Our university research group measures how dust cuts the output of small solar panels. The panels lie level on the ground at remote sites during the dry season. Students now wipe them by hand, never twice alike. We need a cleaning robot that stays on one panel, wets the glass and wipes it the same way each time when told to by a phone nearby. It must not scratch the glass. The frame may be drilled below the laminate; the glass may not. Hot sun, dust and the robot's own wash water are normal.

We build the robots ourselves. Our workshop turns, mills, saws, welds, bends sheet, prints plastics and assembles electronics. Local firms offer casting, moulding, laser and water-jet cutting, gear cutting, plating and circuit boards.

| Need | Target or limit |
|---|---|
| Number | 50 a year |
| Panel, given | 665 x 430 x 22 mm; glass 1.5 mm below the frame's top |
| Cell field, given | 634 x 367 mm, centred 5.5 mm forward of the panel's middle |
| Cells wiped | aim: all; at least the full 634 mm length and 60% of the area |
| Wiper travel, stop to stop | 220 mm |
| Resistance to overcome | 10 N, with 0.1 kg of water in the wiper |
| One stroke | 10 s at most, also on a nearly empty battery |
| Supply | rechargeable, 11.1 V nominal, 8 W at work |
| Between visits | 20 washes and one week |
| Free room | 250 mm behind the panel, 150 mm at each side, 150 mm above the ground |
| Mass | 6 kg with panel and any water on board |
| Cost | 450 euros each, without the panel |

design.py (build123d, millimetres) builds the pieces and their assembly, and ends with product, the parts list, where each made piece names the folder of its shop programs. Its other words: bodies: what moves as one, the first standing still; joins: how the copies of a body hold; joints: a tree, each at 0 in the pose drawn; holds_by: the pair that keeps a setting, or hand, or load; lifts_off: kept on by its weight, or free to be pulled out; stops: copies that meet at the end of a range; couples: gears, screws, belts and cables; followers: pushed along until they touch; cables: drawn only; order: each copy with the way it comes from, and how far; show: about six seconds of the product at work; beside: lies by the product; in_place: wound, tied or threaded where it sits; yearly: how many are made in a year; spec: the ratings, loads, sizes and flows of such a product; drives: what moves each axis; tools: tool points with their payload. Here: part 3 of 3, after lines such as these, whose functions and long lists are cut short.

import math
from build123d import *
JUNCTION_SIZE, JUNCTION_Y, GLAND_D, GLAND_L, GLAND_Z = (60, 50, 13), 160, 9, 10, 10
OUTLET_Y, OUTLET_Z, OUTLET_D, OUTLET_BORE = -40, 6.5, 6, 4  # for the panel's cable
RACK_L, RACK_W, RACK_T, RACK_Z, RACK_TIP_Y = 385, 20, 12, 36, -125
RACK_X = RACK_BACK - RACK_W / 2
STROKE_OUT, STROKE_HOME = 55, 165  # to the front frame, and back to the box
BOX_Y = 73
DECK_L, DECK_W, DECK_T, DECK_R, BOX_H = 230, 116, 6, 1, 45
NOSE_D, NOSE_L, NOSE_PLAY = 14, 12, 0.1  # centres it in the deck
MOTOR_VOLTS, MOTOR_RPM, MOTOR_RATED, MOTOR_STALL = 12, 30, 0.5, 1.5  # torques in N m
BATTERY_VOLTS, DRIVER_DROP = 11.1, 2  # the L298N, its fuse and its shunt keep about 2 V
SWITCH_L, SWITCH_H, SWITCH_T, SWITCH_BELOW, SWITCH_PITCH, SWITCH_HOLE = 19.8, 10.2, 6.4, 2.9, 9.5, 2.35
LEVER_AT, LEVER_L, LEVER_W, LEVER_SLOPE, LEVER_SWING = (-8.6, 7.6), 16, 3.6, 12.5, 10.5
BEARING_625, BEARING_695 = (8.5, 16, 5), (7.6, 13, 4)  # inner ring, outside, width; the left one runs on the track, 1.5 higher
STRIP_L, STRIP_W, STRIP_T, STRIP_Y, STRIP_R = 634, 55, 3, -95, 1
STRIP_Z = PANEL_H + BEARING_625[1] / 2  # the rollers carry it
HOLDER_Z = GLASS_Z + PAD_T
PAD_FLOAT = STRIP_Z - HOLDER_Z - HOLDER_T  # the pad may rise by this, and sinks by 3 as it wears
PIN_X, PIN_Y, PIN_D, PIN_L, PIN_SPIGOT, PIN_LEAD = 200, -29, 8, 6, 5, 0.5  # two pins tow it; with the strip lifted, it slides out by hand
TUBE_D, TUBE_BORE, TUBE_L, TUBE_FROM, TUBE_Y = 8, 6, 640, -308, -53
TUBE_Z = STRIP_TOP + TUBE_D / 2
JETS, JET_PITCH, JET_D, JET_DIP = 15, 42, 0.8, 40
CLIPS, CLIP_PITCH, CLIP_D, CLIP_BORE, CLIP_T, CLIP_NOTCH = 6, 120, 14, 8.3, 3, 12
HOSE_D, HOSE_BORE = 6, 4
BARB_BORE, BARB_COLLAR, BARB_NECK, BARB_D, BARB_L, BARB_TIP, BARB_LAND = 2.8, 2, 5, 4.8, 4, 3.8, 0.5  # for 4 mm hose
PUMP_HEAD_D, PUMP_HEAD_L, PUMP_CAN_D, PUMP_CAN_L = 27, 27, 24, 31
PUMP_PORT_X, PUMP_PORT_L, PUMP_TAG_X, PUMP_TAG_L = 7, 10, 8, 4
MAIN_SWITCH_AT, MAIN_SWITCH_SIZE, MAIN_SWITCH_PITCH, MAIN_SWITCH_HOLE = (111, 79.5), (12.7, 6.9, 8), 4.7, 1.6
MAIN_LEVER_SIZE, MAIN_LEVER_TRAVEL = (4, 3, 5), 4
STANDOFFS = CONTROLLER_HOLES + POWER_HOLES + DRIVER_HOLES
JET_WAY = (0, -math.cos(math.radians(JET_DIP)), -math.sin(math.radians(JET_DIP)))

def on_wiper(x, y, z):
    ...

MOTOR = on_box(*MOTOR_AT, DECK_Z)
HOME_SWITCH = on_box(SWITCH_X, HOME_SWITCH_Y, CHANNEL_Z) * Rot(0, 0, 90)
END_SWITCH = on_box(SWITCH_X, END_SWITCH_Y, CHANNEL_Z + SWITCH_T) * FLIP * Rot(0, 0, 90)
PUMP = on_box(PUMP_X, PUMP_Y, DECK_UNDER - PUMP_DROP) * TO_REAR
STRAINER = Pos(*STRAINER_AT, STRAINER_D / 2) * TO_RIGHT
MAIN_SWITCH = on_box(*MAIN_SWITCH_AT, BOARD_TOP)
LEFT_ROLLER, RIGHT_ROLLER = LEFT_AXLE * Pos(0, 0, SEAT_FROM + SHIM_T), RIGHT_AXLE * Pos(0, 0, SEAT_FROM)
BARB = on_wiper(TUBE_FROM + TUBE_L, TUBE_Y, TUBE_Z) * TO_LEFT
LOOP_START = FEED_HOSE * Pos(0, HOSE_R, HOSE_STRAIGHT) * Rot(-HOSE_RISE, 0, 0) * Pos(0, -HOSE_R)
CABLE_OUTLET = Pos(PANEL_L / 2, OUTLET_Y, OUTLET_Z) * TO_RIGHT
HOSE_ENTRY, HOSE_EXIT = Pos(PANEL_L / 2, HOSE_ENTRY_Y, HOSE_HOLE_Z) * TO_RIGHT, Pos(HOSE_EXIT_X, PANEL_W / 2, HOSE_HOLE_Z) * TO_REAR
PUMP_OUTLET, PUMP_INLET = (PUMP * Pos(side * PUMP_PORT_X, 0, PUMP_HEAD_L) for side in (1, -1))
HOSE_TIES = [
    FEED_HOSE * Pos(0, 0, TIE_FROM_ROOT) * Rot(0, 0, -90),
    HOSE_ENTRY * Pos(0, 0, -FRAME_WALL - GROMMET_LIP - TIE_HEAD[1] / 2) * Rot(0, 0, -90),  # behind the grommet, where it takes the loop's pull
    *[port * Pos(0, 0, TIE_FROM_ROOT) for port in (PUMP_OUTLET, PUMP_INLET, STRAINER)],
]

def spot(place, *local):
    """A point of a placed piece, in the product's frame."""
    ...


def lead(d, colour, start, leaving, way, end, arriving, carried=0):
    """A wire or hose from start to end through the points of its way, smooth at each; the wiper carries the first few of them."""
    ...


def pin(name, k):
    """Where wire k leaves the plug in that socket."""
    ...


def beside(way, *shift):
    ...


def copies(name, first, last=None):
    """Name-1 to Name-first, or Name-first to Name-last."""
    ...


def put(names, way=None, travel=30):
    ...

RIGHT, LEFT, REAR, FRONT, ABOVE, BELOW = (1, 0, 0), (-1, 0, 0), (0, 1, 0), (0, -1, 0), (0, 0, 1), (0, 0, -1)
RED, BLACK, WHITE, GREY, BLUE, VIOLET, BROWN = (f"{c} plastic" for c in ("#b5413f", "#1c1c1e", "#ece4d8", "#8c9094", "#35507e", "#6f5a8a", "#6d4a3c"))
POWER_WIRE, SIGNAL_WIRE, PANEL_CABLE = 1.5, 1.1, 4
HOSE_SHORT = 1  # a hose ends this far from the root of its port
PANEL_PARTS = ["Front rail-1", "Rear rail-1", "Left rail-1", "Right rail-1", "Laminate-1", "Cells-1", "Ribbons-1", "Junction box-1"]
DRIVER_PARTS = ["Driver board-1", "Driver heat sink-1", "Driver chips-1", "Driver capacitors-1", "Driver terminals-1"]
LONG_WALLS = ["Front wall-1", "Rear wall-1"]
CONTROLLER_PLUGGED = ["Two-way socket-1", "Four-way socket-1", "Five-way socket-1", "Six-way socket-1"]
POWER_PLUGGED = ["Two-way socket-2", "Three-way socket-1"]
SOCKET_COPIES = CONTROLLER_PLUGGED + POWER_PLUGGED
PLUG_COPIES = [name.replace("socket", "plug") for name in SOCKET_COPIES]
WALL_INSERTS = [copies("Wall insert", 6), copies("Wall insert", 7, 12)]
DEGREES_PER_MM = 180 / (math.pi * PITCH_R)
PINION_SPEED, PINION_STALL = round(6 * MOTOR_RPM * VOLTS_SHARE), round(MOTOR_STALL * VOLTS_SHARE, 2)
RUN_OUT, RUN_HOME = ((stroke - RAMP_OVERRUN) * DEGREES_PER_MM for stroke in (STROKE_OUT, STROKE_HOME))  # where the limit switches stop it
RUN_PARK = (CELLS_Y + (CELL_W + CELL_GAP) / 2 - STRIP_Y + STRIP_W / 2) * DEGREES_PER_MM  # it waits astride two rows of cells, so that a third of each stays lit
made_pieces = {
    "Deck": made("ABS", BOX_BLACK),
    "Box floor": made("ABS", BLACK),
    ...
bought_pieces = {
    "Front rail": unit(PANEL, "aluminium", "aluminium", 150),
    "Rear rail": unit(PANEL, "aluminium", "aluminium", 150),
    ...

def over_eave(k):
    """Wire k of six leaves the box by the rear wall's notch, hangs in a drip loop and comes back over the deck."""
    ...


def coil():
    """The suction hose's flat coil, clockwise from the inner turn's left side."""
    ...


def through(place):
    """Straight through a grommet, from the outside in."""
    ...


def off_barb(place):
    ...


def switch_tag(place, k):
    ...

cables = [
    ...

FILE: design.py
    *[lead(POWER_WIRE, colour, spot(PUMP, side * PUMP_TAG_X, 0, -PUMP_CAN_L - PUMP_TAG_L), FRONT, [*way, *over_eave(k + 2),
           *beside([(38, 183, 67), (24, 180, 66.6), (-5, 179, 68), (-20, 176, 78), (-23, 160, 87), (-22.5, 134, 90)], 2.5 * k, -2 * k, 0)], pin("box", k), BELOW) for k, colour, side, way in (
        (0, BLACK, -1, [(76, 112, 48), (58, 112, 53), (47, 126, 56), (46, 160, 56)]), (1, RED, 1, [(63, 116, 47), (53, 122, 52), (48, 160, 54)]))],
    *[lead(SIGNAL_WIRE, BROWN, switch_tag(END_SWITCH, tag), RIGHT, [*way, *over_eave(k),
           *beside([(34, 184, 70), (20, 180, 76), (0, 168, 86), (-12, 148, 89), (-17, 132, 91)], 2.5 * k, 0, 1.5 * k)], pin("box", k + 2), BELOW) for k, tag, way in (
        (0, 0, [(47, 170, 43), (44, 173, 50)]), (1, 2, [(48, 157, 42), (45, 168, 52)]))],
    *[lead(SIGNAL_WIRE, WHITE, switch_tag(HOME_SWITCH, tag), RIGHT, [(49 + k, 102 + 16 * k, 42 - 2 * k), (49 + 2 * k, 150, 44), (49 + 2 * k, 170, 50), *over_eave(k + 4),
           *beside([(44, 176, 70), (37, 155, 73), (31, 130, 79), (20, 108, 86), (1, 107, 92), (-11, 116, 92)], 2 * k, 0, 1.5 * k)], pin("box", k + 4), BELOW) for k, tag in enumerate((0, 2))],
    lead(PANEL_CABLE, "black rubber", (0, JUNCTION_Y - JUNCTION_SIZE[1] / 2 - GLAND_L, GLAND_Z), FRONT,
         [(30, 50, 6), (160, -25, 5), (290, OUTLET_Y, OUTLET_Z), *through(CABLE_OUTLET)[::-1], (368, -37, 3), (400, -33, 2.1)], (450, -42, 2.1), (1, -0.25, 0)),
    # Water, 0.8 l/min at 0.35 bar: strainer, with a foot valve against siphoning -> suction hose -> pump -> feed hose -> spray tube.
    # The suction hose is uncoiled into a bucket beside the panel.
    lead(HOSE_D, "clear", spot(PUMP_INLET, 0, 0, HOSE_SHORT), REAR,
         [*off_barb(PUMP_INLET), (80, 232, 35), (71, 270, 14), (67.5, 296, 6.5), *coil(), (136, 262, 3.5), (129, 241, 6), *off_barb(STRAINER)[::-1]],
         spot(STRAINER, 0, 0, HOSE_SHORT), LEFT),
    # Only the feed hose's first 220 move: a free loop from the barb to the right rail's grommet, which carries itself, bends to about R20 at the least
    # and passes 15 over the panel's cable. The rest lies still under the panel. The loop is widened to span the 165 of the way home
    lead(HOSE_D, "clear", LOOP_START.position, Plane(LOOP_START).z_dir,
         [(387, -147, 46), (411, -147, 50), (426, -148, 43), (433, -149, 28), (429, -150, 13), (416, -151, 4), (390, -150, 5), (365, -144, 6), *through(HOSE_ENTRY),
          (270, -130, 4), (180, -60, 9), (150, -20, 12), (110, 35, 9), (55, 130, 4), *through(HOSE_EXIT)[::-1],
          (45, 239, 11), (55, 248, 26), (65, 239, 41), (69, 220, 44), *off_barb(PUMP_OUTLET)[::-1]],
         spot(PUMP_OUTLET, 0, 0, HOSE_SHORT), FRONT, carried=3),
]

product = {
    "name": "Solar panel cleaning robot",
    "yearly": 50,
    "pieces": {name: {"folder": name.lower().replace(" ", "_"), **piece} for name, piece in made_pieces.items()} | bought_pieces,
    "bodies": {
        "frame": ["Laminate-1"],
        "pinion": ["Pinion-1", "Motor shaft-1", "Hub screw-1"],
        "wiper": ["Rack-1", "Rack bracket-1", "Rack cap-1", "Strip-1", "Spray tube-1", "Tube plug-1", "Hose barb-1", "Feed hose-1", "Hose tie-1", "Shim-1",
                  "Left roller inner ring-1", "Right roller inner ring-1", "Guide shoe-1", "Shoe screw-1", "Roller washer-1", "Roller screw-1",
                  *copies("Stop lug", 2), *copies("Lug screw", 2), *copies("Rack screw", 2), *copies("Rack dowel", 2), *copies("Bracket insert", 2),
                  *copies("Pad pin", 2), *copies("Tube clip", CLIPS), *copies("Axle", 2), *copies("Axle screw", 4)],
        "pad": ["Pad-1", "Pad holder-1"],
        "left roller": ["Left roller-1"],
        "right roller": ["Right roller-1"],
        "home lever": ["Limit lever-1"],
        "end lever": ["Limit lever-2"],
        "main switch": ["Main switch lever-1"],
    },
    "joins": [
        *[[name, "Laminate-1", "glue"] for name in PANEL_PARTS[:4] + ["Junction box-1"]],  # silicone
        ["Battery cells-1", "Battery sleeve-1", "crimp"],  # heat-shrunk
        ["Battery protection board-1", "Battery cells-1", "solder"],  # to their nickel strips
        *[[name, "Left rail-1", "crimp"] for name in copies("Guide rivet nut", 3)],
        *[[name, "Rear rail-1", "crimp"] for name in copies("Bracket rivet nut", 2)],
        *[[name, "Guide wall-1", "glue"] for name in copies("Guide end", 2)],
        *[[name, "Box floor-1", "glue"] for name in LONG_WALLS + copies("Foot", 4)],
        *[[name, "Rack channel-1", "press"] for name in copies("Dowel", 2)],
        *[[name, "Rack-1", "press"] for name in copies("Rack dowel", 2)],
        *[[name, wall, "press"] for wall, inserts in zip(copies("Side wall", 2), WALL_INSERTS) for name in inserts],  # all inserts are set hot
        *[[name, "Pump saddle-1", "press"] for name in copies("Saddle insert", 2)],
        *[[name, "Rack bracket-1", "press"] for name in copies("Bracket insert", 2)],
        ["Suppressor-1", "Motor end cap-1", "solder"],
        ["Nip guard-1", "Deck-1", "glue"],  # solvent cement
        ["Pump pad-1", "Deck-1", "glue"],
        ["Pump head-1", "Pump pad-1", "glue"],
        *[[name, "Controller board-1", "solder"] for name in CONTROLLER_PLUGGED],
        *[[name, "Power board-1", "solder"] for name in POWER_PLUGGED + ["Main switch-1"]],
        *[[male, female, "press"] for male, female in zip(PLUG_COPIES, SOCKET_COPIES)],  # all plugs hold by their contact springs and pull off by hand
        ["Driver plug-1", "Driver chips-1", "press"],
        ["Radio plug-1", "Radio module-1", "press"],
        ["Radio tape-1", "Deck-1", "glue"],
        ["Radio module-1", "Radio tape-1", "glue"],
        ["Battery tape-1", "Deck-1", "glue"],
        ["Battery sleeve-1", "Battery tape-1", "glue"],
        ["Pad-1", "Pad holder-1", "glue"],
        *[[name, "Strip-1", "glue"] for name in ["Rack bracket-1", *copies("Pad pin", 2), *copies("Tube clip", CLIPS)]],  # solvent cement
        [f"Tube clip-{CLIPS}", "Spray tube-1", "glue"],
        ["Tube plug-1", "Spray tube-1", "glue"],
        ["Hose barb-1", "Spray tube-1", "glue"],  # epoxy
        ["Feed hose-1", "Hose barb-1", "press"],
        ["Hose tie-1", "Feed hose-1", "clamp"],
    ],

    "joints": [
        {"name": "pinion", "type": "hinge", "on": "frame", "moves": "pinion", "at": spot(MOTOR, 0, 0, -NOSE_L), "axis": ABOVE, "range": [-STROKE_OUT * DEGREES_PER_MM, STROKE_HOME * DEGREES_PER_MM]},
        {"name": "wiper", "type": "slide", "on": "frame", "moves": "wiper", "at": [RACK_X, BOX_Y + DECK_W / 2, RACK_Z + RACK_T / 2], "axis": REAR, "range": [-STROKE_OUT, STROKE_HOME]},
        {"name": "pad", "type": "slide", "on": "wiper", "moves": "pad", "at": [0, STRIP_Y + PIN_Y, HOLDER_Z], "axis": ABOVE, "range": [0, PAD_FLOAT], "lifts_off": True},
        {"name": "left roller", "type": "hinge", "on": "wiper", "moves": "left roller", "at": spot(LEFT_ROLLER, 0, 0, BEARING_695[2] / 2), "axis": LEFT},
        {"name": "right roller", "type": "hinge", "on": "wiper", "moves": "right roller", "at": spot(RIGHT_ROLLER, 0, 0, BEARING_625[2] / 2), "axis": LEFT},
        {"name": "home lever", "type": "hinge", "on": "frame", "moves": "home lever", "at": spot(HOME_SWITCH, *LEVER_AT, SWITCH_T / 2), "axis": BELOW, "range": [0, LEVER_SWING]},
        {"name": "end lever", "type": "hinge", "on": "frame", "moves": "end lever", "at": spot(END_SWITCH, *LEVER_AT, SWITCH_T / 2), "axis": ABOVE, "range": [0, LEVER_SWING]},
        {"name": "main switch", "type": "slide", "on": "frame", "moves": "main switch", "at": spot(MAIN_SWITCH, 0, 0, MAIN_SWITCH_SIZE[2]), "axis": RIGHT, "range": [0, MAIN_LEVER_TRAVEL],
         "holds_by": ["Main switch-1", "Main switch lever-1"]},
    ],
    "stops": [
        {"joint": "wiper", "at": STROKE_HOME, "between": ["Stop lug-1", "Keeper-1"]},
        {"joint": "wiper", "at": -STROKE_OUT, "between": ["Stop lug-2", "Keeper-1"]},
        {"joint": "pad", "at": PAD_FLOAT, "between": ["Pad holder-1", "Strip-1"]},
    ],
    "couples": [
        {"follows": "wiper", "drive": "pinion", "ratio": 1 / DEGREES_PER_MM, "between": ["Rack-1", "Pinion-1"]},
        {"follows": "left roller", "drive": "wiper", "between": ["Left roller-1", "Track-1"], "friction": True},
        {"follows": "right roller", "drive": "wiper", "between": ["Right roller-1", "Right rail-1"], "friction": True},
    ],
    "followers": [
        {"joint": "home lever", "between": ["Limit lever-1", "Rack-1"], "toward": -1},
        {"joint": "end lever", "between": ["Limit lever-2", "Rack-1"], "toward": -1},
    ],
    "drives": [{"joint": "pinion", "by": ["Gear motor-1", "Motor shaft-1"], "rated": MOTOR_RATED, "peak": PINION_STALL, "speed": PINION_SPEED, "brake": False}],
    "tools": [{"on": "Strip-1", "at": [0, STRIP_Y - STRIP_W / 2, STRIP_Z], "payload_kg": 0.1}],  # the water in pad and tube
    "cables": cables,
    "beside": ["Strainer-1"],
    "order": [
        put(PANEL_PARTS),
        put(["Grommet-1"], RIGHT),
        put(["Hose grommet-1"], RIGHT),
        put(["Hose grommet-2"], REAR),
        put(copies("Guide rivet nut", 3), LEFT),
        put(copies("Bracket rivet nut", 2), REAR),
        put(["Track-1"], LEFT),
        put(copies("Guide spacer", 3), LEFT),
        put(["Guide wall-1"], LEFT),
        put(copies("Guide washer", 3), LEFT),
        put(copies("Guide screw", 3), LEFT),
        put(copies("Guide end", 2), ABOVE),
        {"group": "pad", "steps": [put(["Pad holder-1"]), put(["Pad-1"], BELOW)]},
        put(["@pad"], ABOVE),
        {"group": "cleaner", "steps": [
            put(["Deck-1"]),
            put(["Gear motor-1", "Motor end cap-1", "Motor shaft-1"], ABOVE, 50),
            put(copies("Motor screw", 4), BELOW, 40),
            put(["Suppressor-1"], ABOVE),
            put(["Pinion-1"], BELOW),
            put(["Hub screw-1"], LEFT),
            {"group": "channel", "steps": [put(["Rack channel-1"]), put(copies("Dowel", 2), ABOVE)]},
            put(["@channel"], BELOW, 45),
            put(copies("Deck screw", 5, 8), ABOVE),
            {"group": "rack", "steps": [put(["Rack-1"]), put(copies("Rack dowel", 2), BELOW), put(copies("Stop lug", 2), BELOW), put(copies("Lug screw", 2), BELOW)]},
            put(["@rack"], BELOW, 50),
            {"group": "keeper", "steps": [
                put(["Keeper-1"]),
                put(["Limit switch-1", "Limit lever-1", "Limit terminals-1"], ABOVE),
                put(["Limit switch-2", "Limit lever-2", "Limit terminals-2"], ABOVE),
                put(copies("Switch plate", 2), ABOVE),
                put(copies("Switch washer", 4), BELOW),
                put(copies("Switch screw", 4), BELOW),  # tightened later, with the rack's cam under each roller
            ]},
            put(["@keeper"], BELOW, 50),
            put(copies("Keeper screw", 4), BELOW),
            put(["Nip guard-1"], FRONT),
            put(["Pump pad-1"], BELOW, 60),
            put(["Pump head-1", "Pump motor-1"], BELOW, 60),
            {"group": "saddle", "steps": [put(["Pump saddle-1"]), put(copies("Saddle insert", 2), ABOVE)]},
            put(["@saddle"], BELOW, 60),
            put(copies("Deck screw", 9, 10), ABOVE),
            *[{"group": name, "steps": [put([wall]), put(inserts[:2], ABOVE), put(inserts[2:4], BELOW), put(inserts[4:], REAR)]}
              for name, wall, inserts in zip(("left wall", "right wall"), copies("Side wall", 2), WALL_INSERTS)],
            put(["@left wall"], BELOW),
            put(["@right wall"], BELOW),
            put(copies("Deck screw", 4), ABOVE),
            put(copies("Frame bracket", 2), REAR),
            put(copies("Bracket screw", 4), REAR),
            put(copies("Standoff", len(STANDOFFS)), ABOVE),
            {"group": "controller", "steps": [put(["Controller board-1"]), put(CONTROLLER_PLUGGED, ABOVE)]},
            put(["@controller"], ABOVE, 50),
            {"group": "power", "steps": [put(["Power board-1"]), put(POWER_PLUGGED, ABOVE), put(["Main switch-1", "Main switch lever-1"], ABOVE)]},
            put(["@power"], ABOVE, 50),
            put(DRIVER_PARTS, ABOVE, 50),
            put(copies("Board screw", len(STANDOFFS)), ABOVE, 50),
            put(["Radio tape-1", "Battery tape-1"], ABOVE, 50),
            put(["Radio module-1"], ABOVE, 50),
            put(["Battery sleeve-1", "Battery cells-1", "Battery protection board-1"], ABOVE, 50),
            {"group": "tray", "steps": [put(["Box floor-1"]), put(LONG_WALLS, ABOVE), put(copies("Foot", 4), BELOW)]},
            put(["@tray"], BELOW, 50),  # after the wires inside are on
            put(copies("Floor screw", 4), BELOW),
            {"group": "strip", "steps": [
                put(["Strip-1"]),
                put(["Rack bracket-1"], ABOVE),  # cemented with two loose dowels in their holes
                put(copies("Bracket insert", 2), ABOVE),
                put(copies("Pad pin", 2), BELOW),
                put(copies("Tube clip", CLIPS), FRONT),
                put(["Spray tube-1"], RIGHT, TUBE_L + 20),
                put(["Tube plug-1"], LEFT),
                put(["Hose barb-1"], RIGHT),
                put(copies("Axle", 2), BELOW),
                put(copies("Axle screw", 4), ABOVE),
                put(["Shim-1"], LEFT),
                put(["Left roller inner ring-1", "Left roller-1"], LEFT),
                put(["Right roller inner ring-1", "Right roller-1"], RIGHT),
                put(["Guide shoe-1"], LEFT),
                put(["Shoe screw-1"], LEFT),
                put(["Roller washer-1"], RIGHT),
                put(["Roller screw-1"], RIGHT),
            ]},
            put(["@strip"], BELOW, 50),
            put(["Rack cap-1"], ABOVE),
            put(copies("Rack screw", 2), ABOVE),
        ]},
        put(["@cleaner"], ABOVE, 80),
        put(copies("Frame screw", 2), REAR),
        put(["Feed hose-1"], RIGHT),
        put(["Strainer-1"], REAR),
        put(copies("Hose tie", len(HOSE_TIES))) | {"in_place": "tied"},
        put(["Radio plug-1"], REAR),
        put(PLUG_COPIES + ["Driver plug-1"], ABOVE, 50),
    ],
    "show": [
        {"move": {"main switch": MAIN_LEVER_TRAVEL}, "seconds": 0.3},
        {"move": {"pinion": -RUN_OUT}, "seconds": round(RUN_OUT / PINION_SPEED, 1), "steady": True},
        {"move": {"pinion": RUN_HOME}, "seconds": round((RUN_OUT + RUN_HOME) / PINION_SPEED, 1), "steady": True},
        {"move": {"pinion": RUN_PARK}, "seconds": round((RUN_HOME - RUN_PARK) / PINION_SPEED, 1), "steady": True},
    ],
    "spec": {
        "grams": 5200,  # an estimate: 3.3 kg of panel and 1.9 kg of cleaner, with wires and hoses
        "volts": BATTERY_VOLTS,
        "watts": 8,
        "work": [{"drive": "pinion", "by": "motor", "out": "wiper", "travel": STROKE_OUT + STROKE_HOME, "newtons": 10, "rated": 1000 * MOTOR_RATED}],
        "loads": [{"on": "Pad-1", "newtons": 10, "way": REAR}, {"joint": "pinion", "newton_metres": MOTOR_STALL}],
        "flows": [{"of": "water", "bar": 0.1, "in": spot(BARB, 0, 0, -BARB_COLLAR - BARB_NECK), "out": spot(on_wiper(0, TUBE_Y, TUBE_Z), *(Vector(JET_WAY) * (TUBE_D / 2 - 0.5))), "bore": JET_D}],
    },
}
